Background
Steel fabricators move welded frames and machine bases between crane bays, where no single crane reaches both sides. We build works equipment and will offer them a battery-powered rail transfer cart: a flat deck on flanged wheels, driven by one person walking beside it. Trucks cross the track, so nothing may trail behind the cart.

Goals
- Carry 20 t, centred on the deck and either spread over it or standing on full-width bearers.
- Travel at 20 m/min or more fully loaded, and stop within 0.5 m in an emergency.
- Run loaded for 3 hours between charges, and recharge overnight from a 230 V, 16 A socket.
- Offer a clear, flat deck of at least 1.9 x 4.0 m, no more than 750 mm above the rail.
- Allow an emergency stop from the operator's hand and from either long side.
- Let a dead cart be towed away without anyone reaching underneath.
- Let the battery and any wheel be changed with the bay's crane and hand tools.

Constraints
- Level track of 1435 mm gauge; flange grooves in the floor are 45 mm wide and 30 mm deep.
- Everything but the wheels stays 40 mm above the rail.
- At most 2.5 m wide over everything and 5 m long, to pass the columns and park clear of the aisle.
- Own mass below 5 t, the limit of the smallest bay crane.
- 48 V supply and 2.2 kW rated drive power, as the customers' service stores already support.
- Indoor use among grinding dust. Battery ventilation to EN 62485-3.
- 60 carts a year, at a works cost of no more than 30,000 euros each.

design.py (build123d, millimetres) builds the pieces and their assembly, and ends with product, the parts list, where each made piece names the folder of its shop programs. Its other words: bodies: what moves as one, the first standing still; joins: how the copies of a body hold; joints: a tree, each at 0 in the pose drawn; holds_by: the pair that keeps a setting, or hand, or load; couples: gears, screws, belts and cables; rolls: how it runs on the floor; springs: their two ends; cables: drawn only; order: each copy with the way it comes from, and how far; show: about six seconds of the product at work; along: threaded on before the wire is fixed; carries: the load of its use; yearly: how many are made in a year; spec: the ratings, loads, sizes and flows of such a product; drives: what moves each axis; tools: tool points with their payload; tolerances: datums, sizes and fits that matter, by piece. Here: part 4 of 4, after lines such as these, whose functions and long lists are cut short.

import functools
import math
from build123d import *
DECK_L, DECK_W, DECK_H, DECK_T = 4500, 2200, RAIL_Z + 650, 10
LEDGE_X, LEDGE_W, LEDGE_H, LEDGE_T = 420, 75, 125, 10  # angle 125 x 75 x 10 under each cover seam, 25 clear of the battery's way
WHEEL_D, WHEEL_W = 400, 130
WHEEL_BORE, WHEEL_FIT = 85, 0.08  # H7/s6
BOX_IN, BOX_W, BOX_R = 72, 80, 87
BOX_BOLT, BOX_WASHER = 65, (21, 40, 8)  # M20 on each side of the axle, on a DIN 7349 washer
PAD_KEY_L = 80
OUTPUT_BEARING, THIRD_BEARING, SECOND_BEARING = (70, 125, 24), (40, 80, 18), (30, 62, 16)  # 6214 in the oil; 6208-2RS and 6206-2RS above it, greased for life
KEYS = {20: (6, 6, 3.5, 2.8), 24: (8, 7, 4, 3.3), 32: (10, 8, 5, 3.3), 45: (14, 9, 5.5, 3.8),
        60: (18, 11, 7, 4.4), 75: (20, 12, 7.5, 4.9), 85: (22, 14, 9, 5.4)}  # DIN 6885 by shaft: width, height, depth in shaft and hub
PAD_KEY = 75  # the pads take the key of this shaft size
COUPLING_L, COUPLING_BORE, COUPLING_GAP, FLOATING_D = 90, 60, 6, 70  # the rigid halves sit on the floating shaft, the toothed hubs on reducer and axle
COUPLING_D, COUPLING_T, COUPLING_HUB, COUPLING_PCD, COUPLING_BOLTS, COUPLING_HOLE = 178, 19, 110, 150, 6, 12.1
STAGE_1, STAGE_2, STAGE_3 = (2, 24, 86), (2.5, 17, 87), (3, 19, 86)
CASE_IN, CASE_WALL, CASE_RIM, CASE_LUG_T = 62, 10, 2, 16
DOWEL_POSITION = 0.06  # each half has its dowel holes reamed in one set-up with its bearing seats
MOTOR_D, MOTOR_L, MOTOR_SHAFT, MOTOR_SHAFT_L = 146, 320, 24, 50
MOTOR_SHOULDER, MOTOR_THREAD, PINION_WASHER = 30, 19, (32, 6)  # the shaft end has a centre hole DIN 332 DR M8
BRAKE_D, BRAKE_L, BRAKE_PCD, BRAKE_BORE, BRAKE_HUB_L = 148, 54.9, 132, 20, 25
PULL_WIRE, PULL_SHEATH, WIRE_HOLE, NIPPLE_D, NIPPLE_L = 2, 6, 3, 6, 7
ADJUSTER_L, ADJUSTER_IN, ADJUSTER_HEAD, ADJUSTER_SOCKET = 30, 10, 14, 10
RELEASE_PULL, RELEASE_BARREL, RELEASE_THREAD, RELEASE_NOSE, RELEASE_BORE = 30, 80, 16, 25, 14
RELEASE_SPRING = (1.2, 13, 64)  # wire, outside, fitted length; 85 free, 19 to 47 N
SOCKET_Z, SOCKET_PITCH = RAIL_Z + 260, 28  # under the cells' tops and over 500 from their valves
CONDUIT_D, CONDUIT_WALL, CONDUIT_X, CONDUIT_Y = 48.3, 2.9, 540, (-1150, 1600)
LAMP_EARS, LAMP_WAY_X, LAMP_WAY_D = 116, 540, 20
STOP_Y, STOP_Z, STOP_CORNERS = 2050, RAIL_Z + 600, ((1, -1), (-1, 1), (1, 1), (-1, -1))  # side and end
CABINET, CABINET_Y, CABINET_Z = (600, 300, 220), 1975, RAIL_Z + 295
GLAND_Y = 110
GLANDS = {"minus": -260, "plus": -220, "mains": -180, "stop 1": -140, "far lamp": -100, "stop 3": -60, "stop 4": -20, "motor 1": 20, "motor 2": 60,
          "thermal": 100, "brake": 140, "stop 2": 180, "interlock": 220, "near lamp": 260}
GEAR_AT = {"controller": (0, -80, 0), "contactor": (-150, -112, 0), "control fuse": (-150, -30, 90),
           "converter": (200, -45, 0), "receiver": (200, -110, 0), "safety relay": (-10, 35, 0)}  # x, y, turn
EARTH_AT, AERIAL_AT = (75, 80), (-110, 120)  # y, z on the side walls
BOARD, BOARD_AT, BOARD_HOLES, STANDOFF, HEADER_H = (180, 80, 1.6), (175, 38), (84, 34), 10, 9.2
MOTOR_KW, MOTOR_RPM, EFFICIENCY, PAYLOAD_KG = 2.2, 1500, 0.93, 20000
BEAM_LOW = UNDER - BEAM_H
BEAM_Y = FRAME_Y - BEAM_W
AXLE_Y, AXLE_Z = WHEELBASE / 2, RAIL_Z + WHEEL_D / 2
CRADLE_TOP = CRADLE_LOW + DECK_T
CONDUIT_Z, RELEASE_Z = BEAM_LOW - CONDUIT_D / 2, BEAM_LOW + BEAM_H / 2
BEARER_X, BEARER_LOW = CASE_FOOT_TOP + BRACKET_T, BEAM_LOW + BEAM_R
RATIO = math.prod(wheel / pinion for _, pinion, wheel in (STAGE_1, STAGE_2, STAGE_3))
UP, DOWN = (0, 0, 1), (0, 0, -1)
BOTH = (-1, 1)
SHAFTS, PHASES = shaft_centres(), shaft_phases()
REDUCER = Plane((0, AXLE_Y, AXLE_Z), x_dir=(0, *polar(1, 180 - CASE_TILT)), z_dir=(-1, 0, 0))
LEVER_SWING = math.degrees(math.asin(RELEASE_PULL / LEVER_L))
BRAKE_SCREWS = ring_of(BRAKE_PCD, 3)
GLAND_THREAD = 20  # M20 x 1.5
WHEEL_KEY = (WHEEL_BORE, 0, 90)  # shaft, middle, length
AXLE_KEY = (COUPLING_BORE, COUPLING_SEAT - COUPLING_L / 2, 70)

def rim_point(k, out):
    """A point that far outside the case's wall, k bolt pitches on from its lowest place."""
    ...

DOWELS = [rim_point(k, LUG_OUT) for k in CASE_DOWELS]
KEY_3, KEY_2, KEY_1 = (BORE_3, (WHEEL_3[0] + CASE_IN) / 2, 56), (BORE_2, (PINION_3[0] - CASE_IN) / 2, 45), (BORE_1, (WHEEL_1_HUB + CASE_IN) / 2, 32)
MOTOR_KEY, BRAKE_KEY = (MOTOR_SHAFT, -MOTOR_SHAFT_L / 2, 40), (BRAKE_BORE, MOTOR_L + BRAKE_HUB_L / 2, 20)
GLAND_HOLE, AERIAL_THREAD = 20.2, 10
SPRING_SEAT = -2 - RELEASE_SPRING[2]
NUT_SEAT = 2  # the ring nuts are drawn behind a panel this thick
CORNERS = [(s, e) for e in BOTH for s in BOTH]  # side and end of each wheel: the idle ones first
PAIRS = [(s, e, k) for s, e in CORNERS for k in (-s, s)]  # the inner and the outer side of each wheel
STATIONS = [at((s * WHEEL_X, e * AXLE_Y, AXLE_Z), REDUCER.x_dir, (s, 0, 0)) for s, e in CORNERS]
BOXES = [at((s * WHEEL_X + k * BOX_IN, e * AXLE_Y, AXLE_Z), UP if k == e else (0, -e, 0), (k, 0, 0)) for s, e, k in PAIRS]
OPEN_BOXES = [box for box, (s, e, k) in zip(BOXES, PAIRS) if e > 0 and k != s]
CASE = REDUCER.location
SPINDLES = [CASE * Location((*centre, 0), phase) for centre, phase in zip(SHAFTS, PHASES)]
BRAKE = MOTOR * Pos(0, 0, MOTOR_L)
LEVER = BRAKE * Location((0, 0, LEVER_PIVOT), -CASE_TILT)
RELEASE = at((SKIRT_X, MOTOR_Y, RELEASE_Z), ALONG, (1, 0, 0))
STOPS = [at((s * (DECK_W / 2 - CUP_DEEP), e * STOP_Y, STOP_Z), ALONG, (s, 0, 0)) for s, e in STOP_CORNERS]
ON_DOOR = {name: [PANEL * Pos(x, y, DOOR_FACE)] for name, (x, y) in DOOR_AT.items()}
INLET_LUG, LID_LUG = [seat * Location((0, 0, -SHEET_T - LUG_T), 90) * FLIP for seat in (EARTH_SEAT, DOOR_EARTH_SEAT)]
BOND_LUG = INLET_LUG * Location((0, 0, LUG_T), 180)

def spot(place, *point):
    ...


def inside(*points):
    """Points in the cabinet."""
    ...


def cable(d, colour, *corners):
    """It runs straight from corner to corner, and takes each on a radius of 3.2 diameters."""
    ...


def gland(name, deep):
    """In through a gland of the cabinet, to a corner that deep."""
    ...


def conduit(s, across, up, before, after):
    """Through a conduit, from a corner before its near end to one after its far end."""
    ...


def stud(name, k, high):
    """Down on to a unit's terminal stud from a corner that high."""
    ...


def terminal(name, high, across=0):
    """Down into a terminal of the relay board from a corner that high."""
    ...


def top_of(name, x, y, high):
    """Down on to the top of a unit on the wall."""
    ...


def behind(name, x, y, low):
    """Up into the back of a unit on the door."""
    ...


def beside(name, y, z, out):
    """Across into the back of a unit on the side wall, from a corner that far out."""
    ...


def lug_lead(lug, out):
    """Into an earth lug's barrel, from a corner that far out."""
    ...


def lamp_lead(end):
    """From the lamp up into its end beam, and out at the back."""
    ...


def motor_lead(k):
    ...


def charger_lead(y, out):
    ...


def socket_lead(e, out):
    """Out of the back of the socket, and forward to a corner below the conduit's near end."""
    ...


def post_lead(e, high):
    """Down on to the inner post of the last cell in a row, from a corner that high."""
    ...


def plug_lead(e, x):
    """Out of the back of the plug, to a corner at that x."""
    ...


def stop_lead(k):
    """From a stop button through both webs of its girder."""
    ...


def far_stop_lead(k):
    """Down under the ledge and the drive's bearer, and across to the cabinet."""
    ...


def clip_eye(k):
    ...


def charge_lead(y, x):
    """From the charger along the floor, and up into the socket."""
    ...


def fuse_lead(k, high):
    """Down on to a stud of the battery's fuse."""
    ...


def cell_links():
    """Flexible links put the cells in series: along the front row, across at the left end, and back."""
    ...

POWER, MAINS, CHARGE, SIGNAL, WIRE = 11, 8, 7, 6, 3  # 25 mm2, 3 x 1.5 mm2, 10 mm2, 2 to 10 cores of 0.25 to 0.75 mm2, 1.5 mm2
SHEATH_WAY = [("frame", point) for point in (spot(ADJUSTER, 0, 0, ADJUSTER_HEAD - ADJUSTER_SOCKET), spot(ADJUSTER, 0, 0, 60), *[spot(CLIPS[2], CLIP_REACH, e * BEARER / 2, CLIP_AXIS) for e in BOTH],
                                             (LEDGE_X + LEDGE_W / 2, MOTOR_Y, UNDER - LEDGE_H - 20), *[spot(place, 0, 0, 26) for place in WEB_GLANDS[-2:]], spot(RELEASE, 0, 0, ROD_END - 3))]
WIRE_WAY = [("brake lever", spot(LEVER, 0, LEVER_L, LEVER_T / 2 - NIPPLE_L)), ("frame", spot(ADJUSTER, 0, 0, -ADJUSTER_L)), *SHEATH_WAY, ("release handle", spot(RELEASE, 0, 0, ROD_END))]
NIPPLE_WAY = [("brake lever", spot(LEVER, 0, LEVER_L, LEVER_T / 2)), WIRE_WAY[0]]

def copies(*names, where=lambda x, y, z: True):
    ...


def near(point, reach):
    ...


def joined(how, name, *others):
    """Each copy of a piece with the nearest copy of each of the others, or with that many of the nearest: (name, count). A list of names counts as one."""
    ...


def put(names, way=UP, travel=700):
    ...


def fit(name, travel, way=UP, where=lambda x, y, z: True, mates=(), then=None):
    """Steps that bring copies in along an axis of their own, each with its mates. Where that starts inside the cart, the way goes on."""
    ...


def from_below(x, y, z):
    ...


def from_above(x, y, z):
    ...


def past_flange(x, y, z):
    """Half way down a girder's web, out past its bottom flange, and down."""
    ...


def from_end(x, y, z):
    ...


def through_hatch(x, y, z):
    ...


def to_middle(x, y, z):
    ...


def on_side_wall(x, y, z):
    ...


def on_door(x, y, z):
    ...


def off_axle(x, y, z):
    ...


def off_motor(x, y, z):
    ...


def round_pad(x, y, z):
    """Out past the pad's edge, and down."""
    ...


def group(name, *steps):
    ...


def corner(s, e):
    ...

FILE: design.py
def wheel_set(n):
    """A wheel pressed on its axle, with a sealed box, a bearing and a cap on each side."""
    s, e = CORNERS[n]
    groups, steps = [], [put([f"{'Drive' if e > 0 else 'Idle'} axle-{n % 2 + 1}"]), put([f"Wheel key-{n + 1}"], REDUCER.x_dir, 30), put([f"Wheel-{n + 1}"], (s, 0, 0), 200)]
    for k in (2 * n + 1, 2 * n + 2):
        box, out = BOXES[k - 1], (PAIRS[k - 1][2], 0, 0)
        groups.append(group(f"box {k}", put([f"Bearing box-{k}"]), put([f"Box seal-{k}"], out, 80)))
        steps += [put([f"@box {k}"], out, 400), put([f"Taper inner ring-{k}", f"Taper outer ring-{k}"], out, 400)]
        steps.append(put([f"Cap shim-{k}"], out, 400))
        cap = near(spot(box, 0, 0, BOX_W), 90)
        if box in OPEN_BOXES:
            groups.append(group(f"cap {k}", put(copies("Open cap", where=cap)), *fit("Shaft seal", 30, where=cap)))
            groups[-1]["steps"][1]["from"] = [s, 0, 0]
        steps += [put([f"@cap {k}"] if box in OPEN_BOXES else copies("Blind cap", where=cap), out, 400), *fit("Cap bolt", 30, where=cap), *fit("Grease nipple", 30, where=cap)]
    if e > 0:
        steps += [put([f"Coupling key-{n + 1}"], REDUCER.x_dir, 30), put([f"Coupling hub-{n + 1}", f"Coupling sleeve-{n + 1}"], (-s, 0, 0), 120)]
    return [*groups, group(f"wheel set {n + 1}", *steps)]


def gear_set(name, gear, way):
    """A shaft of the reducer with its key, its gear and both bearings, which are pressed on by their inner rings."""
    return group(name.lower() + " shaft", put([f"{name} shaft-1"]), *fit(f"{gear} gear key", 30), put([f"{gear} gear-1"], way, 350),
                 *[put([f"{name} inner ring-{k}", f"{name} outer ring-{k}"], side, 200) for k, side in ((1, RIGHT), (2, LEFT))])


def into_mesh(name, k):
    """A shaft comes sideways into mesh with the third."""
    return put([f"@{name} shaft"], (SPINDLES[k].position - SPINDLES[1].position).normalized(), 150)


def floating_set(k):
    """A floating shaft with a rigid coupling half pressed on each end."""
    s = BOTH[k - 1]
    return group(f"floating shaft {k}", put([f"Floating shaft-{k}"]), put(copies("Coupling key")[2 * k + 2:2 * k + 4], REDUCER.x_dir, 30),
                 put([f"Coupling half-{k}"], (-s, 0, 0), 120), put([f"Coupling half-{k + 2}"], (s, 0, 0), 120))


LEFT, RIGHT, FRONT, BACK = (-1, 0, 0), (1, 0, 0), (0, -1, 0), (0, 1, 0)
TURNING = ("Wheel", "Wheel key", "Idle axle", "Drive axle", "Taper inner ring")
STEEL, YELLOW, BLACK = "mild steel S235", "#e6c314 paint", "#1b1c1e paint"
FRAME = ("Girder web", "Top flange", "Bottom flange", "Diaphragm", "Wheel diaphragm", "Guard seat", "Wheel guard", "Deck gusset", "Knee gusset", "Lifting socket", "Top pad", "Back pad", "Pad rib",
         "Cross member", "Stringer", "End beam", "End plate", "Skirt", "Left skirt", "Stop cup", "Cover ledge", "Battery ledge", "Side deck", "Middle deck",
         "Deck cover", "Cover rib", "Cradle post", "Socket post", "Cradle floor", "Tray guide", "Hatch guide", "Conduit", "Cabinet hanger",
         "Drive bearer", "Reducer bracket", "Bracket rib", "Release plate", "Cover lug")
BOTH_SKIRTS, STOP_BUTTONS = ["Skirt", "Left skirt"], ("stop button", "far left stop button", "far right stop button", "near left stop button")


def made(material, finish, *names, **more):
    return {name: {"folder": name.lower().replace(" ", "_"), "material": material, "finish": finish, **more} for name in names}


def standard(size, *names):
    return {name: {"bought": size} for name in names}


def bought(what, material, finish, parts, threads=()):
    """A unit and the grams of each of its parts."""
    return {name: {"bought": what, "material": material, "finish": finish, "grams": grams, **({"threads": list(threads)} if threads else {})} for name, grams in parts.items()}


def thread(male, d, pitch, start, end, place=(0, 0)):
    return {"male": male, "d": d, "pitch": pitch, "from": [*place, start], "to": [*place, end]}


def key_of(name, d, _, length):
    return bought(f"parallel key DIN6885 A {KEYS[d][0]} x {KEYS[d][1]} x {length}, steel C45", "steel C45", "steel", {name: round(KEYS[d][0] * KEYS[d][1] * length * 0.0075)})


def bearing_of(shaft, number, sizes, grams):
    return bought("deep groove ball bearing {}, {} x {} x {}".format(number, *sizes), "bearing steel 100Cr6", "steel",
                  {f"{shaft} outer ring": 0.45 * grams, f"{shaft} inner ring": 0.55 * grams})


STOP, KEY_SWITCH = "emergency stop button 22 mm, 40 mm head, twist release, 2 NC, sealed at the back", "key switch for a 22 mm hole, off and on, 10 A, with a latched contact block"
MOTOR_NAME = f"DC traction motor 48 V {MOTOR_KW} kW {MOTOR_RPM} rpm, oil-tight flange B5, second shaft end, with thermal switch"
BRAKE_NAME = "spring-applied brake 23 N m, 24 V, bore 20, 148 x 54.9, with self-returning hand release and a switch on its lever"
COUPLING_NAME = f"flex-rigid gear coupling 4000 N m, bores {COUPLING_BORE} H7, flange {COUPLING_D}, teeth centred on their tips, close bolt holes"
RELEASE_NAME = f"pull cable with a spring-return T-handle, non-locking, stroke {RELEASE_PULL}, housing M20 x 1.5"
LAMP_NAME, PLUG_NAME = "red LED warning beacon 24 V 6 W with sounder", "battery connector 175 A, 2 poles, keyed for 48 V"
RATED = round(MOTOR_KW * 9550 / MOTOR_RPM * RATIO * EFFICIENCY, -1)

product = {
    "name": "Battery rail transfer cart, 20 t",
    "yearly": 60,
    "pieces": {
        **made(STEEL, YELLOW, *FRAME),
        **made("steel C45", "steel", "Idle axle", "Drive axle", "Floating shaft", "Output shaft"),
        **made("cast steel", BLACK, "Bearing box"),
        **made(STEEL, BLACK, "Blind cap", "Open cap", "Battery tray", "Tray ear", "Tray foot"),
        **made("cast iron", "dark grey paint", "Reducer case", "Reducer cover"),
        **made("case-hardening steel 16MnCr5", "steel", "Output gear", "Third shaft", "Second gear", "Second shaft", "First gear", "Motor pinion"),
        **made("steel DC01", "dark grey paint", "Cabinet", "Cabinet door"),
        **made(STEEL, "dark grey paint", "Door lug"), **made(STEEL, "zinc steel", "Mounting plate", "Hanger shim", "Sheath bracket"), **made("steel DC01", "steel", "Cap shim"),
        **made(STEEL, "steel", "Pinion washer"), **made("aluminium 5052-H32", "aluminium", "Type plate"),
        **made("FR4", "green plastic", "Relay board"),
        **standard("ISO10642 M10x20", "Cover screw"), **standard("ISO4017 M10x25", "Cap bolt", "Guard bolt"), **standard("ISO4017 M20x60", "Box bolt"),
        **standard("ISO4762 M12x65", "Coupling bolt"), **standard("ISO7040 M12", "Coupling nut"), **standard("ISO4762 M8x30", "Case screw", "Pinion screw"),
        **standard("ISO4762 M10x25", "Motor screw"), **standard("ISO4762 M6x70", "Brake screw"), **standard("ISO4032 M8", "Adjuster nut"),
        **standard("ISO4017 M16x90", "Reducer bolt"), **standard("ISO7089 M16", "Reducer washer"),
        **standard("ISO7040 M16", "Reducer nut"), **standard("ISO4026 M10x10", "Eye plug"), **standard("ISO4762 M8x12", "Charger screw"),
        **standard("ISO4762 M5x30", "Socket screw"), **standard("ISO4762 M5x10", "Frame screw"),
        **standard("ISO7040 M8", "Hanger nut", "Plate nut"), **standard("ISO4032 M10", "Aerial nut"), **standard("ISO4762 M3x6", "Board screw", "Type plate screw"),
        **standard("ISO4762 M5x8", "Wall screw", "Fuse screw"), **standard("ISO4026 M24x25", "Lifting plug"), **standard("ISO4017 M8x20", "Plate bolt"),
        **standard("ISO4762 M6x12", "Door screw"), **standard("ISO4762 M5x12", "Earth screw"), **standard("ISO4762 M5x16", "Flange screw"), **standard("ISO7040 M5", "Flange nut", "Earth nut"),
        **key_of("Wheel key", *WHEEL_KEY), **key_of("Pad key", PAD_KEY, 0, PAD_KEY_L), **key_of("Coupling key", *AXLE_KEY), **key_of("Output gear key", *KEY_3),
        **key_of("Second gear key", *KEY_2), **key_of("First gear key", *KEY_1), **key_of("Pinion key", *MOTOR_KEY), **key_of("Brake key", *BRAKE_KEY),
        **bought("hex flange bolt M10 x 20, class 8.8, zinc plated, DIN 6921", "steel, class 8.8", "zinc steel", {"Tray bolt": 28}, [thread(True, 10, 1.5, -3, -20)]),
        **bought("hex flange bolt M8 x 30, class 8.8, zinc plated, DIN 6921", "steel, class 8.8", "zinc steel", {"Hanger bolt": 19}, [thread(True, 8, 1.25, -8, -30)]),
        **bought("heavy washer DIN 7349 M20, {} x {} x {}, 200 HV, zinc plated".format(*BOX_WASHER), "steel", "zinc steel", {"Box washer": 57}),
        "Wheel": {"bought": f"single-flange crane wheel {WHEEL_D} x {WHEEL_W}, JB/T 6392, bore {WHEEL_BORE} H7 with keyway, forged, quenched and tempered, tread hardened 20 deep",
                  "material": "alloy steel 42CrMo4", "finish": "#4a4840 steel", "inside": "#6e2a1e paint", "grams": 75700},
        **bought(COUPLING_NAME, "steel C45", "blackened steel", {"Coupling half": 6800, "Coupling hub": 2250, "Coupling sleeve": 3800}),
        **bought("taper roller bearing 30214, 70 x 125 x 26.25", "bearing steel 100Cr6", "steel", {"Taper outer ring": 412, "Taper inner ring": 838}),
        **bearing_of("Output", 6214, OUTPUT_BEARING, 1080), **bearing_of("Third", "6208-2RS, sealed and greased for life", THIRD_BEARING, 370),
        **bearing_of("Second", "6206-2RS, sealed and greased for life", SECOND_BEARING, 200),
        **bought("rotary shaft seal 80 x 100 x 10, type A, nbr", "rubber NBR", "black rubber", {"Box seal": 62}),
        **bought("rotary shaft seal 70 x 90 x 10, type A, nbr", "rubber NBR", "black rubber", {"Shaft seal": 55}),
        **bought("grease nipple M10x1, DIN 71412 A, straight", "steel", "zinc steel", {"Grease nipple": 6}, [thread(True, 10, 1, 0, -5.5)]),
        **bought("screw plug DIN908 M10x1, steel, hexagon socket 5", "steel", "zinc steel", {"Oil plug": 7}, [thread(True, 10, 1, -1.5, -8)]),
        **bought("gearbox breather M10x1, with filter", "brass", "brass", {"Breather": 20}, [thread(True, 10, 1, -1.5, -8)]),
        **bought("flat sealing ring DIN 7603 10 x 14 x 1, copper, for M10", "copper, annealed", "copper", {"Oil ring": 0.6}),
        **bought("hardened dowel pin 8 m6 x 24, steel, ISO 8734", "steel", "steel", {"Dowel": 9}),
        **bought("hardened diamond locating pin 8 x 24, steel, shank m6 x 12, head f7 with two lands of 1.6", "steel", "steel", {"Diamond dowel": 7.6}),
        **bought(MOTOR_NAME, "steel", "dark grey paint", {"Motor stator": 22000}, [thread(False, 6, 1, MOTOR_L, MOTOR_L - 14, p) for p in BRAKE_SCREWS]),
        **bought(MOTOR_NAME, "steel", "steel", {"Motor rotor": 10000}, [thread(False, 8, 1.25, -MOTOR_SHAFT_L, MOTOR_THREAD - MOTOR_SHAFT_L)]),
        **bought(BRAKE_NAME, "steel", "zinc steel", {"Brake body": 2828, "Brake plate": 957, "Brake rotor": 415, "Brake lever": 250}),
        **bought(RELEASE_NAME, "steel", "zinc steel", {"Release housing": 130}, [thread(True, GLAND_THREAD, 1.5, 0, -RELEASE_THREAD)]),
        **bought(RELEASE_NAME, "steel", "red paint", {"Release handle": 240}), **bought(RELEASE_NAME, "spring steel", "steel", {"Release spring": 5}),
        **bought(f"cable adjuster M8 x {ADJUSTER_L}, for a sheath of {PULL_SHEATH} mm", "steel", "zinc steel", {"Cable adjuster": 17}, [thread(True, 8, 1.25, 0, -ADJUSTER_L)]),
        **bought("valve-regulated gel traction cell 2 V 165 Ah, 3 PzV 165, maintenance-free, with fully insulated terminals", "PP", "#d9dbe2 plastic", {"Cell": 12700}),
        **bought("sealed battery charger 230 V to 48 V 30 A for gel cells, IP66, with fuses and drive interlock", "aluminium", BLACK, {"Charger": 11000}),
        **bought(PLUG_NAME, "PC", "blue plastic", {"Battery socket": 150, "Battery plug": 150}),
        **bought(LAMP_NAME, "ABS", "white plastic", {"Lamp base": 260}), **bought(LAMP_NAME, "PC", "#b3140f plastic", {"Lamp lens": 90}),
        **bought("radio remote, 6 buttons and stop, with its cells", "PA6-GF30", "#e8912d plastic", {"Remote": 250}),
        **bought("reversing DC motor controller 48 V 150 A, with ramps, precharge, neutral interlock, current limit, low-battery cut-out and drivers for contactor and brake",
                 "aluminium", "black plastic", {"Controller": 1700}),
        **bought("safety relay 24 V, 2 channels with cross-fault detection, monitored start, 2 force-guided outputs 6 A", "PA6", "yellow plastic", {"Safety relay": 250}),
        **bought("main contactor 48 V 125 A, coil 24 V 10 W, with mirror contact", "PA6", "black plastic", {"Contactor": 450}),
        **bought("fuse 100 A 80 V in its holder", "PA6", "black plastic", {"Battery fuse": 150}),
        **bought("fuse 10 A 80 V in its holder", "PA6", "black plastic", {"Control fuse": 25}),
        **bought("DC-DC converter 48 V to 24 V 5 A, constant-current limit, common minus, with input fuse", "aluminium", "aluminium", {"Converter": 300}),
        **bought("radio receiver 24 V, with 2 stop relays and 4 command relays", "ABS", "#e8912d plastic", {"Receiver": 250}),
        **bought("battery isolator switch 48 V 250 A", "PA6", "red plastic", {"Isolator": 300}),
        **bought("mains inlet 230 V 16 A, 3 poles, IP44", "PA6", "blue plastic", {"Mains inlet": 110}),
        **bought("battery gauge 48 V, 52 mm", "ABS", "black plastic", {"Battery gauge": 80}),
        **bought("whip aerial 433 MHz, stud M10", "PVC", "black plastic", {"Aerial": 25}, [thread(True, AERIAL_THREAD, 1.5, 0, -14)]),
        **bought(STOP, "PA6", "yellow plastic", {"Stop body": 14}, [thread(True, 22, 1.5, 0, -13)]), **bought(STOP, "PA6", "red plastic", {"Stop head": 20}),
        **bought(STOP, "PA6", "black plastic", {"Stop nut": 4}, [thread(False, 22, 1.5, -NUT_SEAT, -NUT_SEAT - 6)]), **bought(STOP, "PA6", "grey plastic", {"Stop contacts": 30}),
        **bought(KEY_SWITCH, "PA6", "black plastic", {"Key switch head": 12}, [thread(True, 22, 1.5, -2, -16)]), **bought(KEY_SWITCH, "brass", "chrome", {"Key switch lock": 25}),
        **bought(KEY_SWITCH, "PA6", "black plastic", {"Key switch nut": 3}, [thread(False, 22, 1.5, -NUT_SEAT, -NUT_SEAT - 5)]),
        **bought(KEY_SWITCH, "PA6", "grey plastic", {"Key switch contacts": 20}),
        **bought("cable gland M20 x 1.5, for 6 to 12 mm", "PA6", "black plastic", {"Gland": 12}, [thread(True, 20, 1.5, 0, -9)]),
        **bought("lock nut M20 x 1.5", "brass", "nickel", {"Gland nut": 5, "Release nut": 5}, [thread(False, 20, 1.5, 0, 3)]),
        **bought("hexagon standoff M3 x 10, male and female", "brass", "nickel", {"Standoff": 2}, [thread(True, 3, 0.5, 0, -5), thread(False, 3, 0.5, STANDOFF, STANDOFF - 7)]),
        **bought("ribbed push-in grommet for conduit 1 1/2 inch", "rubber EPDM", "black rubber", {"Conduit bush": 4}),
        **bought("self-adhesive foam strip 10 x 6, closed-cell EPDM", "foam", "black foam", {"Door gasket": 15}),
        **bought("earth lug, crimp ring for M5 and 1.5 mm2", "copper", "tin", {"Earth lug": 1}),
        **bought("serrated lock washer M5, DIN 6798 A", "spring steel", "zinc steel", {"Lock washer": 0.3}),
        **bought("P-clip 7 mm", "PA6", "black plastic", {"Cable clip": 1}),
    },
    "bodies": {
        "frame": copies("Bottom flange"),
        "drive axle": [*copies(*TURNING, where=lambda x, y, z: y > 0),
                       *copies("Floating shaft", "Coupling half", "Coupling hub", "Coupling sleeve", "Coupling key", "Coupling bolt", "Coupling nut"),
                       *copies("Output shaft", "Output gear", "Output gear key", "Output inner ring")],
        "left idle wheel": copies(*TURNING, where=corner(-1, -1)),
        "right idle wheel": copies(*TURNING, where=corner(1, -1)),
        "third shaft": copies("Third shaft", "Second gear", "Second gear key", "Third inner ring"),
        "second shaft": copies("Second shaft", "First gear", "First gear key", "Second inner ring"),
        "motor rotor": copies("Motor rotor", "Motor pinion", "Pinion washer", "Pinion screw", "Pinion key", "Brake rotor", "Brake key"),
        "brake lever": copies("Brake lever"),
        "release handle": copies("Release handle"),
        **{name: [head] for name, head in zip(STOP_BUTTONS, copies("Stop head"))},
        "key": copies("Key switch lock"),
    },
    "joins": [
        # MAG fillet welds; the seams of the deck are butt welds, ground flush
        *joined("weld", "Girder web", "Bottom flange", "Top flange"),
        *joined("weld", "Diaphragm", ("Girder web", 2)),
        *joined("weld", "Guard seat", ("Girder web", 2)),
        *joined("weld", "Wheel diaphragm", ("Girder web", 2), "Top flange"),
        *joined("weld", "Top pad", "Girder web"),
        *joined("weld", "Back pad", "Girder web", "Bottom flange", "Top pad"),
        *joined("weld", "Pad rib", "Girder web"),
        *[[rib, pad, "weld"] for rib, pad in zip(copies("Pad rib"), copies("Top pad", "Back pad"))],
        *joined("weld", "Cross member", ("Girder web", 2)),
        *joined("weld", "Stringer", ("Cross member", 2), "Middle deck"),
        *joined("weld", "End beam", ("Girder web", 4), "End plate"),
        *joined("weld", "Deck gusset", "Girder web", BOTH_SKIRTS, "Side deck"),
        *joined("weld", "Knee gusset", "Girder web", BOTH_SKIRTS, "Side deck", "Bottom flange"),
        *joined("weld", "Lifting socket", "Top flange"), *joined("weld", "Stop cup", BOTH_SKIRTS),
        *joined("weld", "End plate", (BOTH_SKIRTS, 2), ("Girder web", 4)),
        *[pair for name in ("Battery ledge", "Cover ledge") for pair in joined("weld", name, "Cross member", "End beam", "Side deck")],
        *[pair for name in ("Cradle post", "Socket post") for pair in joined("weld", name, "Battery ledge", "Cradle floor")],
        *[[post, beam, "weld"] for post, beam in zip(copies("Cradle post", "Socket post"), ("End beam-1", "End beam-1", "Cross member-1", "Cross member-1"))],
        *joined("weld", "Tray guide", "Cradle floor"), *joined("weld", "Hatch guide", "Battery ledge"), ["Release plate-1", "Skirt-1", "weld"],
        *joined("weld", "Cover lug", ["Battery ledge", "Cover ledge"], ["Cross member", "End beam"]),
        *joined("weld", "Conduit", ("Cross member", 4)),
        *[[hanger, "End beam-2", "weld"] for hanger in copies("Cabinet hanger")],
        *joined("weld", "Drive bearer", "Cross member", "End beam", "Reducer bracket"), *joined("weld", "Bracket rib", "Reducer bracket", "Drive bearer"),
        *joined("weld", "Side deck", "Top flange", BOTH_SKIRTS, ("End beam", 2), ("Cross member", 4)),
        *joined("weld", "Middle deck", ("Cross member", 4), ("Side deck", 2)),
        *[[rib, f"Deck cover-{k // 3 + 1}", "weld"] for k, rib in enumerate(copies("Cover rib"))],
        ["Tray foot-1", "Battery tray-1", "weld"], *joined("weld", "Tray ear", "Battery tray"),
        *joined("weld", "Door lug", "Cabinet"), *joined("glue", "Door gasket", "Cabinet door"),
        # Screws in tapped holes are set with thread-locking compound, and the reducer's split face and motor flange with liquid sealant; neither is listed
        # The lip seals are drawn at their nominal size; they are sold 0.25 over it
        *[[wheel, axle, "press"] for wheel, axle in zip(copies("Wheel"), copies("Idle axle", "Drive axle"))],
        *[[ring, copies("Idle axle", "Drive axle")[k // 2], "press"] for k, ring in enumerate(copies("Taper inner ring"))],
        *[[hub, axle, "press"] for hub, axle in zip(copies("Coupling hub"), ("Output shaft-1", "Output shaft-1", *copies("Drive axle")))],
        *joined("press", "Coupling half", "Floating shaft"),
        ["Motor pinion-1", "Motor rotor-1", "press"],
        *[[seal, seat, "press"] for seal, seat in zip(copies("Box seal", "Shaft seal"), copies("Bearing box", "Reducer cover", "Reducer case", "Open cap"))],
        *[pair for shaft, gear in (("Output", "Output"), ("Third", "Second"), ("Second", "First"))
          for name in (f"{shaft} inner ring", f"{gear} gear") for pair in joined("press", name, f"{shaft} shaft")],
        *joined("press", "Dowel", "Reducer cover"), *joined("press", "Diamond dowel", "Reducer cover"), *joined("press", "Conduit bush", "Conduit"),
        *joined("rests", "Cell", "Battery tray"), *joined("rests", "Remote", "Side deck"),
    ],
    "joints": [
        *[{"name": name, "type": "hinge", "on": "frame", "moves": name, "at": list(place.position), "axis": list(LEFT)}
          for name, place in zip(("left idle wheel", "right idle wheel", "drive axle", "third shaft", "second shaft", "motor rotor"), (*STATIONS[:2], *SPINDLES))],
        *[{"name": name, "type": "slide", "on": "frame", "moves": name, "at": spot(place, 0, 0, 10), "axis": (-s, 0, 0), "range": [0, 5],
           "holds_by": [f"Stop head-{k}", f"Stop body-{k}"]} for k, (name, place, (s, _)) in enumerate(zip(STOP_BUTTONS, STOPS, STOP_CORNERS), 1)],
        {"name": "release handle", "type": "slide", "on": "frame", "moves": "release handle", "at": spot(RELEASE, 0, 0, 0), "axis": RIGHT, "range": [0, RELEASE_PULL]},
        {"name": "brake lever", "type": "hinge", "on": "frame", "moves": "brake lever", "at": spot(LEVER, 0, 0, 0), "axis": BACK, "range": [0, LEVER_SWING]},
        {"name": "key", "type": "hinge", "on": "frame", "moves": "key", "at": spot(*ON_DOOR["key"], 0, 0, 5), "axis": FRONT, "range": [0, 90],
         "holds_by": ["Key switch lock-1", "Key switch head-1"]},
    ],
    "couples": [
        {"follows": "third shaft", "drive": "drive axle", "ratio": -STAGE_3[2] / STAGE_3[1], "between": ["Third shaft-1", "Output gear-1"]},
        {"follows": "second shaft", "drive": "third shaft", "ratio": -STAGE_2[2] / STAGE_2[1], "between": ["Second shaft-1", "Second gear-1"]},
        {"follows": "motor rotor", "drive": "second shaft", "ratio": -STAGE_1[2] / STAGE_1[1], "between": ["Motor pinion-1", "First gear-1"]},
        {"follows": "brake lever", "drive": "release handle", "ratio": LEVER_SWING / RELEASE_PULL, "cable": True},
    ],
    "springs": [{"copy": "Release spring-1", "from": ["release handle", spot(RELEASE, 0, 0, SPRING_SEAT)], "to": ["frame", spot(RELEASE, 0, 0, SPRING_SEAT + RELEASE_SPRING[2])]}],
    "rolls": {"along": list(BACK), "driven_by": "drive axle",
              "wheels": [["left idle wheel", "Wheel-1"], ["right idle wheel", "Wheel-2"], ["drive axle", "Wheel-3"], ["drive axle", "Wheel-4"]]},
    "drives": [{"joint": "drive axle", "by": ["Motor stator-1", "Motor rotor-1"], "rated": RATED, "peak": 2 * RATED, "speed": round(6 * MOTOR_RPM / RATIO), "brake": True}],
    "tools": [{"on": "Middle deck-1", "at": [0, 0, DECK_H], "payload_kg": PAYLOAD_KG}],
    # The rated load is spread on the deck or stands on bearers across both girders; the deck's panels take no feet of a load between them.
    "carries": [{"on": copies("Side deck", "Middle deck"), "newtons": PAYLOAD_KG * 9.81}],
    # 48 V, 55 A rated and 110 A peak, from the 24 cells: 100 A fuse on the tray, plug, right conduit, isolator, contactor, controller (150 A), motor; 25 mm2.
    # Keyed 48 V, from ahead of the contactor through the 10 A control fuse and the key switch: converter, gauge, and the controller's key input.
    # Through that input the controller charges its capacitors, and only then does it close the contactor.
    # 24 V, 5 A, from the converter: relay board, safety relay, receiver, contactor coil (0.4 A), brake (1.7 A), two beacons (0.25 A each).
    # Each branch has its fuse on the board: 3 A for the two coils, and 1 A each for the contactor's side, the safety relay, the receiver and the beacons.
    # 230 V, 8 A, from the inlet in the side wall: right conduit, charger, which gives 48 V 30 A to the battery socket.
    # Earth goes to the charger in its cord, and to a screw of its own that bonds the cabinet to the frame; a lead goes on from there to the door.
    # Both channels of the safety relay run through the four stop buttons and the receiver's stop relays; its supply through the motor's
    # thermal switch, the charger's interlock (left conduit) and the switch on the brake's lever. Its outputs feed the contactor's coil and the brake.
    # It closes only on the remote's start button, and only while the contactor's mirror contact shows that this has dropped.
    # The controller switches the minus of both coils: it lifts the brake once the motor has torque, and sets it at standstill or on any fault.
    # Two direction relays command the controller. The beacons have three relays of their own: they light with the command, and stay on until the brake is set.
    "cables": [
        *cell_links(),
        *[{"d": d, "finish": finish, "through": [[body, [round(v, 2) for v in point], list(RIGHT)] for body, point in way]}
          for d, finish, way in ((PULL_WIRE, "steel", WIRE_WAY), (NIPPLE_D, "steel", NIPPLE_WAY), (PULL_SHEATH, "black rubber", SHEATH_WAY))],
        cable(POWER, "red", *reversed(post_lead(-1, 510)), *fuse_lead(0, 510)),
        cable(POWER, "red", *plug_lead(-1, fuse_lead(1, 0)[0][0]), *fuse_lead(1, SOCKET_Z - SOCKET_PITCH / 2)),
        cable(POWER, "black", *plug_lead(1, 215), (215, -1400, SOCKET_Z + SOCKET_PITCH / 2), (215, -1500, 510), *post_lead(1, 510)),
        cable(POWER, "red", *socket_lead(-1, 140), *conduit(1, -7, -7, 140, 60), *gland("plus", 170), *beside("isolator", 0, 20, 55)),
        cable(POWER, "black", *socket_lead(1, 100), *conduit(1, 7, -7, 100, 90), *gland("minus", 118), *stud("controller", 0, 118)),
        cable(POWER, "red", *reversed(beside("isolator", 0, -20, 16)), *stud("contactor", 0, 130)),
        cable(POWER, "red", *reversed(stud("contactor", 1, 130)), *stud("controller", 1, 130)),
        *[cable(POWER, "orange", *motor_lead(k), *gland(f"motor {k + 1}", 118), *stud("controller", k + 2, 118)) for k in (0, 1)],
        cable(SIGNAL, "grey", *motor_lead(2), *gland("thermal", 72), *terminal("thermal", 72)),
        cable(SIGNAL, "grey", *[spot(BRAKE, x, y, 29) for x, y in ((-BRAKE_D / 2, 0), (-110, 0))], *clip_eye(3), *gland("brake", 86), *terminal("brake", 86)),
        cable(SIGNAL, "grey", *lamp_lead(0), *clip_eye(0), *conduit(-1, 7, -7, 100, 90), *gland("near lamp", 66), *terminal("near lamp", 66)),
        cable(SIGNAL, "grey", *lamp_lead(1), (LAMP_WAY_X, CABINET_Y - 80, BEARER_LOW - 25), *inside((GLANDS["far lamp"], BEARER_LOW - 25 - CABINET_Z, -80)),
              *gland("far lamp", 55), *terminal("far lamp", 55)),
        cable(SIGNAL, "yellow", *stop_lead(0), *clip_eye(1), *conduit(1, 10, 6, 200, 120), (200, 1780, BEAM_LOW + 10), *gland("stop 1", 65), *terminal("stop 1", 65)),
        # The near left stop is in series with the far right one, and two cores of each lead go to the same terminal; the others are crimped together
        cable(SIGNAL, "yellow", *stop_lead(3), *clip_eye(4), *conduit(-1, 10, 6, 100, 60), (-CONDUIT_X - 10, CABINET_Y - 60, BEARER_LOW + 18),
              (-GLANDS["stop 4"], CABINET_Y - 60, BEARER_LOW + 18), *inside((GLANDS["stop 4"], GLAND_Y, -60), (GLANDS["stop 4"], GLAND_Y, 82)), *terminal("stop 3", 82, -7)),
        *[cable(SIGNAL, "yellow", *far_stop_lead(k), *gland(f"stop {k + 1}", high), *terminal(f"stop {k + 1}", high)) for k, high in ((1, 76), (2, 100))],
        cable(SIGNAL, "grey", *charger_lead(90, 70), (*charger_lead(90, 70)[1][:2], CONDUIT_Z - 7), *conduit(-1, -7, -7, 80, 50), *gland("interlock", 66), *terminal("interlock", 66)),
        cable(MAINS, "blue", *charger_lead(30, 170), (CONDUIT_X, CONDUIT_Y[0] - 180, CRADLE_TOP + 150), *conduit(1, 0, 8, 180, 40), *gland("mains", 70), *beside("inlet", 0, 8, 40)),
        cable(CHARGE, "red", *charge_lead(-90, 30)), cable(CHARGE, "black", *charge_lead(-30, 12)),
        cable(WIRE, "green", *reversed(beside("inlet", 10, -12, 20)), *lug_lead(INLET_LUG, 18)),
        cable(WIRE, "red", *inside((-165, -108, 87), (-165, -80, 87)), *top_of("control fuse", -12, 0, 87)),
        cable(WIRE, "red", *reversed(top_of("converter", -20, -15, 90)), *top_of("controller", 65, -20, 90)),
        cable(WIRE, "black", *inside((-60, -36, 74), (-60, -10, 74), (100, -10, 74)), *top_of("converter", -20, 0, 74)),
        cable(SIGNAL, "grey", *reversed(top_of("converter", 14, 5, 68)), *terminal("supply", 68)),
        cable(SIGNAL, "grey", *reversed(top_of("receiver", 25, 10, 81)), *terminal("receiver", 81)),
        cable(SIGNAL, "grey", *inside((80, -60, 56), (120, -60, 56)), *terminal("controller", 56)),
        cable(SIGNAL, "grey", *inside((-125, -100, 41), (-100, -100, 41), (-100, -2, 54), (100, -2, 54)), *terminal("contactor", 54)),
        cable(SIGNAL, "yellow", *reversed(top_of("safety relay", 35, -10, 106)), *terminal("safety relay", 106)),
        cable(WIRE, "black", *reversed(top_of("receiver", 33, -15, AERIAL_AT[1])), *inside((CABINET[0] / 2 - 28, *AERIAL_AT), (CABINET[0] / 2 - 14, *AERIAL_AT))),
        # The door's leads lie in long loops, so that it can be lifted off and laid down
        cable(SIGNAL, "grey", *reversed(top_of("converter", -35, 15, 150)), *inside((100, -115, 150), (-120, -115, 150), (-120, 0, 150)), *behind("gauge", 0, 0, 150)),
        cable(WIRE, "green", *reversed(lug_lead(BOND_LUG, 45)), *inside((-240, 20, 195), (-60, 0, 195), (-60, 115, 195), (-150, 115, 205)), *lug_lead(LID_LUG, 25)),
        cable(WIRE, "red", *reversed(top_of("control fuse", 12, 0, 160)), *inside((-70, 125, 160), (120, 125, 160)), *behind("key", 0, 12, 160)),
        cable(WIRE, "red", *reversed(behind("key", 0, -12, 165)), *inside((-40, 90, 165), (-40, 20, 138), (140, -20, 138)), *top_of("converter", -25, -8, 138)),
    ],
    "order": [
        *[group(f"top flange {k}", put([f"Top flange-{k}"]), put([f"Lifting socket-{k}", f"Lifting socket-{k + 2}"], DOWN, 60)) for k in (1, 2)],
        *[group(f"ledge {k}", put([f"Battery ledge-{k}"]), put(copies("Hatch guide")[2 * k - 2:2 * k], way, 100)) for k, way in ((1, RIGHT), (2, LEFT))],
        group("bearer", put(["Drive bearer-1"]), put(["Reducer bracket-1"], LEFT, 50), put(copies("Bracket rib"), RIGHT, 100)),
        group("skirt", put(["Skirt-1"]), put(["Release plate-1"], LEFT, 50)),
        put(copies("Bottom flange")), put(copies("Girder web")), put(copies("Diaphragm", "Wheel diaphragm", "Guard seat")), put(["@top flange 1"]), put(["@top flange 2"]),
        *fit("Top pad", 400), *fit("Back pad", 800), *fit("Pad rib", 100, RIGHT),
        put(copies("Cross member")), put(copies("Stringer")), put(copies("End beam")), *fit("Deck gusset", 300, RIGHT), *fit("Knee gusset", 300, RIGHT),
        put(["@skirt"], RIGHT, 100), *fit("Left skirt", 100, DOWN), *fit("Stop cup", 40), *fit("End plate", 50),
        put(["@ledge 1"]), put(["@ledge 2"]), put(copies("Cover ledge")), put(copies("Cradle post", "Socket post"), DOWN), put(copies("Cradle floor"), DOWN),
        *fit("Tray guide", 70, BACK, then=to_middle), put(copies("Conduit"), DOWN),
        put(copies("Cabinet hanger")), put(["@bearer"]), put(copies("Cover lug")),
        # Nothing stands above the frame, so the side decks are pushed up to the middle one
        put(copies("Middle deck")), put(copies("Side deck")),

        *[group(f"cover {k}", put([f"Deck cover-{k}"]), put(copies("Cover rib")[3 * k - 3:3 * k], DOWN, 100)) for k in (1, 2)],
        group("tray", put(["Battery tray-1"]), *fit("Tray ear", 30), put(["Tray foot-1"], BACK, 60), *fit("Battery fuse", 300), *fit("Fuse screw", 300),
              *[put([cell]) for cell in copies("Cell")]),
        *[step for n in range(4) for step in wheel_set(n)],
        gear_set("Third", "Second", RIGHT), gear_set("Second", "First", LEFT), gear_set("Output", "Output", LEFT),
        group("motor", put(copies("Motor stator", "Motor rotor")), *fit("Pinion key", 20), *fit("Motor pinion", 80, DOWN), *fit("Pinion washer", 20), *fit("Pinion screw", 35),
              *fit("Brake key", 20), *fit("Brake rotor", 40), *fit("Brake body", 60, mates=["Brake plate", "Brake lever"]),
              {"put": ["Sheath bracket-1"], "path": [(-5, 0, 0), (0, 0, 300)]}, *fit("Brake screw", 75)),
        # The three shafts are meshed in a fixture and go into the cover together; their outer rings slide into the seats
        group("gear train", put(["@third shaft"]), into_mesh("second", 2), into_mesh("output", 0)),
        group("reducer", put(["Reducer cover-1"]), *fit("Dowel", 30), *fit("Diamond dowel", 30), put(["@gear train"], LEFT, 350),
              put(["Reducer case-1"], LEFT, 350), *fit("Case screw", 35), *fit("Oil ring", 20), *fit("Oil plug", 20), *fit("Breather", 20),
              *fit("Shaft seal", 230, DOWN, where=near(CASE.position, 200)),
              put(["@motor"], LEFT, 120), *fit("Motor screw", 30, then=off_motor), put(copies("Coupling key")[:2], REDUCER.x_dir, 30),
              *[put([f"Coupling hub-{k}", f"Coupling sleeve-{k}"], way, 120) for k, way in ((1, LEFT), (2, RIGHT))]),
        *fit("Pad key", 30), *[put([f"@wheel set {n}"], DOWN) for n in (1, 2, 3, 4)], *fit("Box washer", 20, then=round_pad), *fit("Box bolt", 65, then=round_pad),
        put(copies("Wheel guard"), DOWN), *fit("Guard bolt", 40, then=from_below),
        {"put": ["@reducer"], "path": [(-10, 0, 0), (0, 0, -700)]}, *fit("Reducer washer", 20, where=lambda x, y, z: x < 0), *fit("Reducer bolt", 100),
        *fit("Reducer washer", 110, where=lambda x, y, z: x > 0, then=from_above), *fit("Reducer nut", 110, then=from_above),
        floating_set(1), floating_set(2), *[put([f"@floating shaft {k}"], DOWN) for k in (1, 2)], *fit("Coupling bolt", 75, then=off_axle), *fit("Coupling nut", 35, then=off_axle),
        *fit("Conduit bush", 20), *fit("Gland", 60, where=lambda x, y, z: abs(y) < AXLE_Y, then=past_flange),
        *fit("Gland", 60, where=lambda x, y, z: abs(y) > AXLE_Y and z > BEAM_LOW, then=from_below), *fit("Lamp base", 160, mates=["Lamp lens"], then=from_end),
        *fit("Release housing", 160, mates=["Release handle", "Release spring"]), *fit("Release nut", 85, then=from_below),
        group("adjuster", put(["Cable adjuster-1"]), put(["Adjuster nut-1"], LEFT, 40)), {"put": ["@adjuster"], "path": [(30, 0, 0), (0, 0, 300)]},
        {"put": ["Adjuster nut-2"], "path": [(-20, 0, 0), (0, 0, 30), (30, 0, 0), (0, 0, 300)]},
        *fit("Stop body", 30, mates=["Stop head"]), *fit("Stop nut", 80, DOWN, then=from_below), *fit("Stop contacts", 60, DOWN, then=from_below),
        *[step for name in ("Cable clip", "Frame screw") for e, travel, way in ((-1, 25, from_below), (1, LEDGE_W, from_above))
          for step in fit(name, travel, where=lambda x, y, z: 0 < e * y < BEAM_Y, then=way)],
        *fit("Frame screw", 190, where=lambda x, y, z: abs(y) > BEAM_Y, then=from_end),
        group("plate", put(["Mounting plate-1"]), *[step for name in GEAR_AT for step in fit(name.capitalize(), 100)], *fit("Wall screw", 100),
              *fit("Standoff", 100), *fit("Relay board", 100), *fit("Board screw", 100)),
        group("cabinet", put(["Cabinet-1"]), put(copies("Door lug"), BACK, 50), {"put": ["@plate"], "path": [(0, 0, 22), (0, 250, 0)]},
              *fit("Plate bolt", 30), *fit("Plate nut", 250), *fit("Gland", 20, where=lambda x, y, z: z < BEAM_LOW), *fit("Gland nut", 250),
              *fit("Aerial", 20), *fit("Aerial nut", 20), put(copies("Isolator", "Mains inlet"), RIGHT, 100),
              *fit("Flange screw", 20, where=on_side_wall), *fit("Flange nut", 85, where=on_side_wall, then=from_end)),
        group("door", put(["Cabinet door-1"]), *fit("Door gasket", 50, DOWN), *fit("Battery gauge", 100),
              *fit("Flange screw", 20, where=on_door), *fit("Flange nut", 40, where=on_door),
              *[step for name in ("Earth screw", "Lock washer", "Earth lug", "Earth nut") for step in fit(name, 40, where=on_door)],
              *fit("Key switch head", 30, mates=["Key switch lock"]), *fit("Key switch nut", 30, DOWN), *fit("Key switch contacts", 30, DOWN)),
        put(["@cabinet"], BACK, 350), *fit("Hanger bolt", 35), put(["Hanger shim-1"], UP, 300), *fit("Hanger nut", 25),
        *[put([copy], LEFT, 30) for copy in ("Lock washer-1", "Earth lug-1", "Earth lug-2", "Earth screw-1")], put(["@door"], BACK, 150), *fit("Door screw", 20),
        put(["Charger-1"]), *fit("Charger screw", 20), put(["@tray"]), *fit("Tray bolt", 20),
        *fit("Battery socket", 10, then=through_hatch), *fit("Socket screw", 40, then=through_hatch), *fit("Battery plug", 30, LEFT, then=through_hatch),
        put(["@cover 1"], UP, 120), put(["@cover 2"], UP, 120), *fit("Cover screw", 25), *fit("Eye plug", 15), *fit("Lifting plug", 30),
        *fit("Type plate", 10), *fit("Type plate screw", 10), *fit("Remote", 50),
    ],
    "show": [
        {"light": True, "seconds": 0.5},
        {"move": {"drive axle": -300}, "seconds": 3},
        {"move": {"drive axle": 0}, "seconds": 3},
    ],
    "tolerances": {name: {"datums": [[*rim_point(0, -CASE_WALL / 2), 0], [OUTPUT_BEARING[1] / 2, 0, s * (CASE_IN + OUTPUT_BEARING[2] / 2)],
                                     [SHAFTS[2][0] + SECOND_BEARING[1] / 2, SHAFTS[2][1], s * (CASE_IN + SECOND_BEARING[2] / 2)]],
                          "features": [{"at": [x, y, s * CASE_LUG_T / 2], "size": "H7", "position": DOWEL_POSITION} for x, y in DOWELS]}
                   for name, s in (("Reducer cover", -1), ("Reducer case", 1))},
    "spec": {"size": [DECK_W, DECK_L, None], "grams": 4200000, "volts": 48, "watts": 1000 * MOTOR_KW},
}
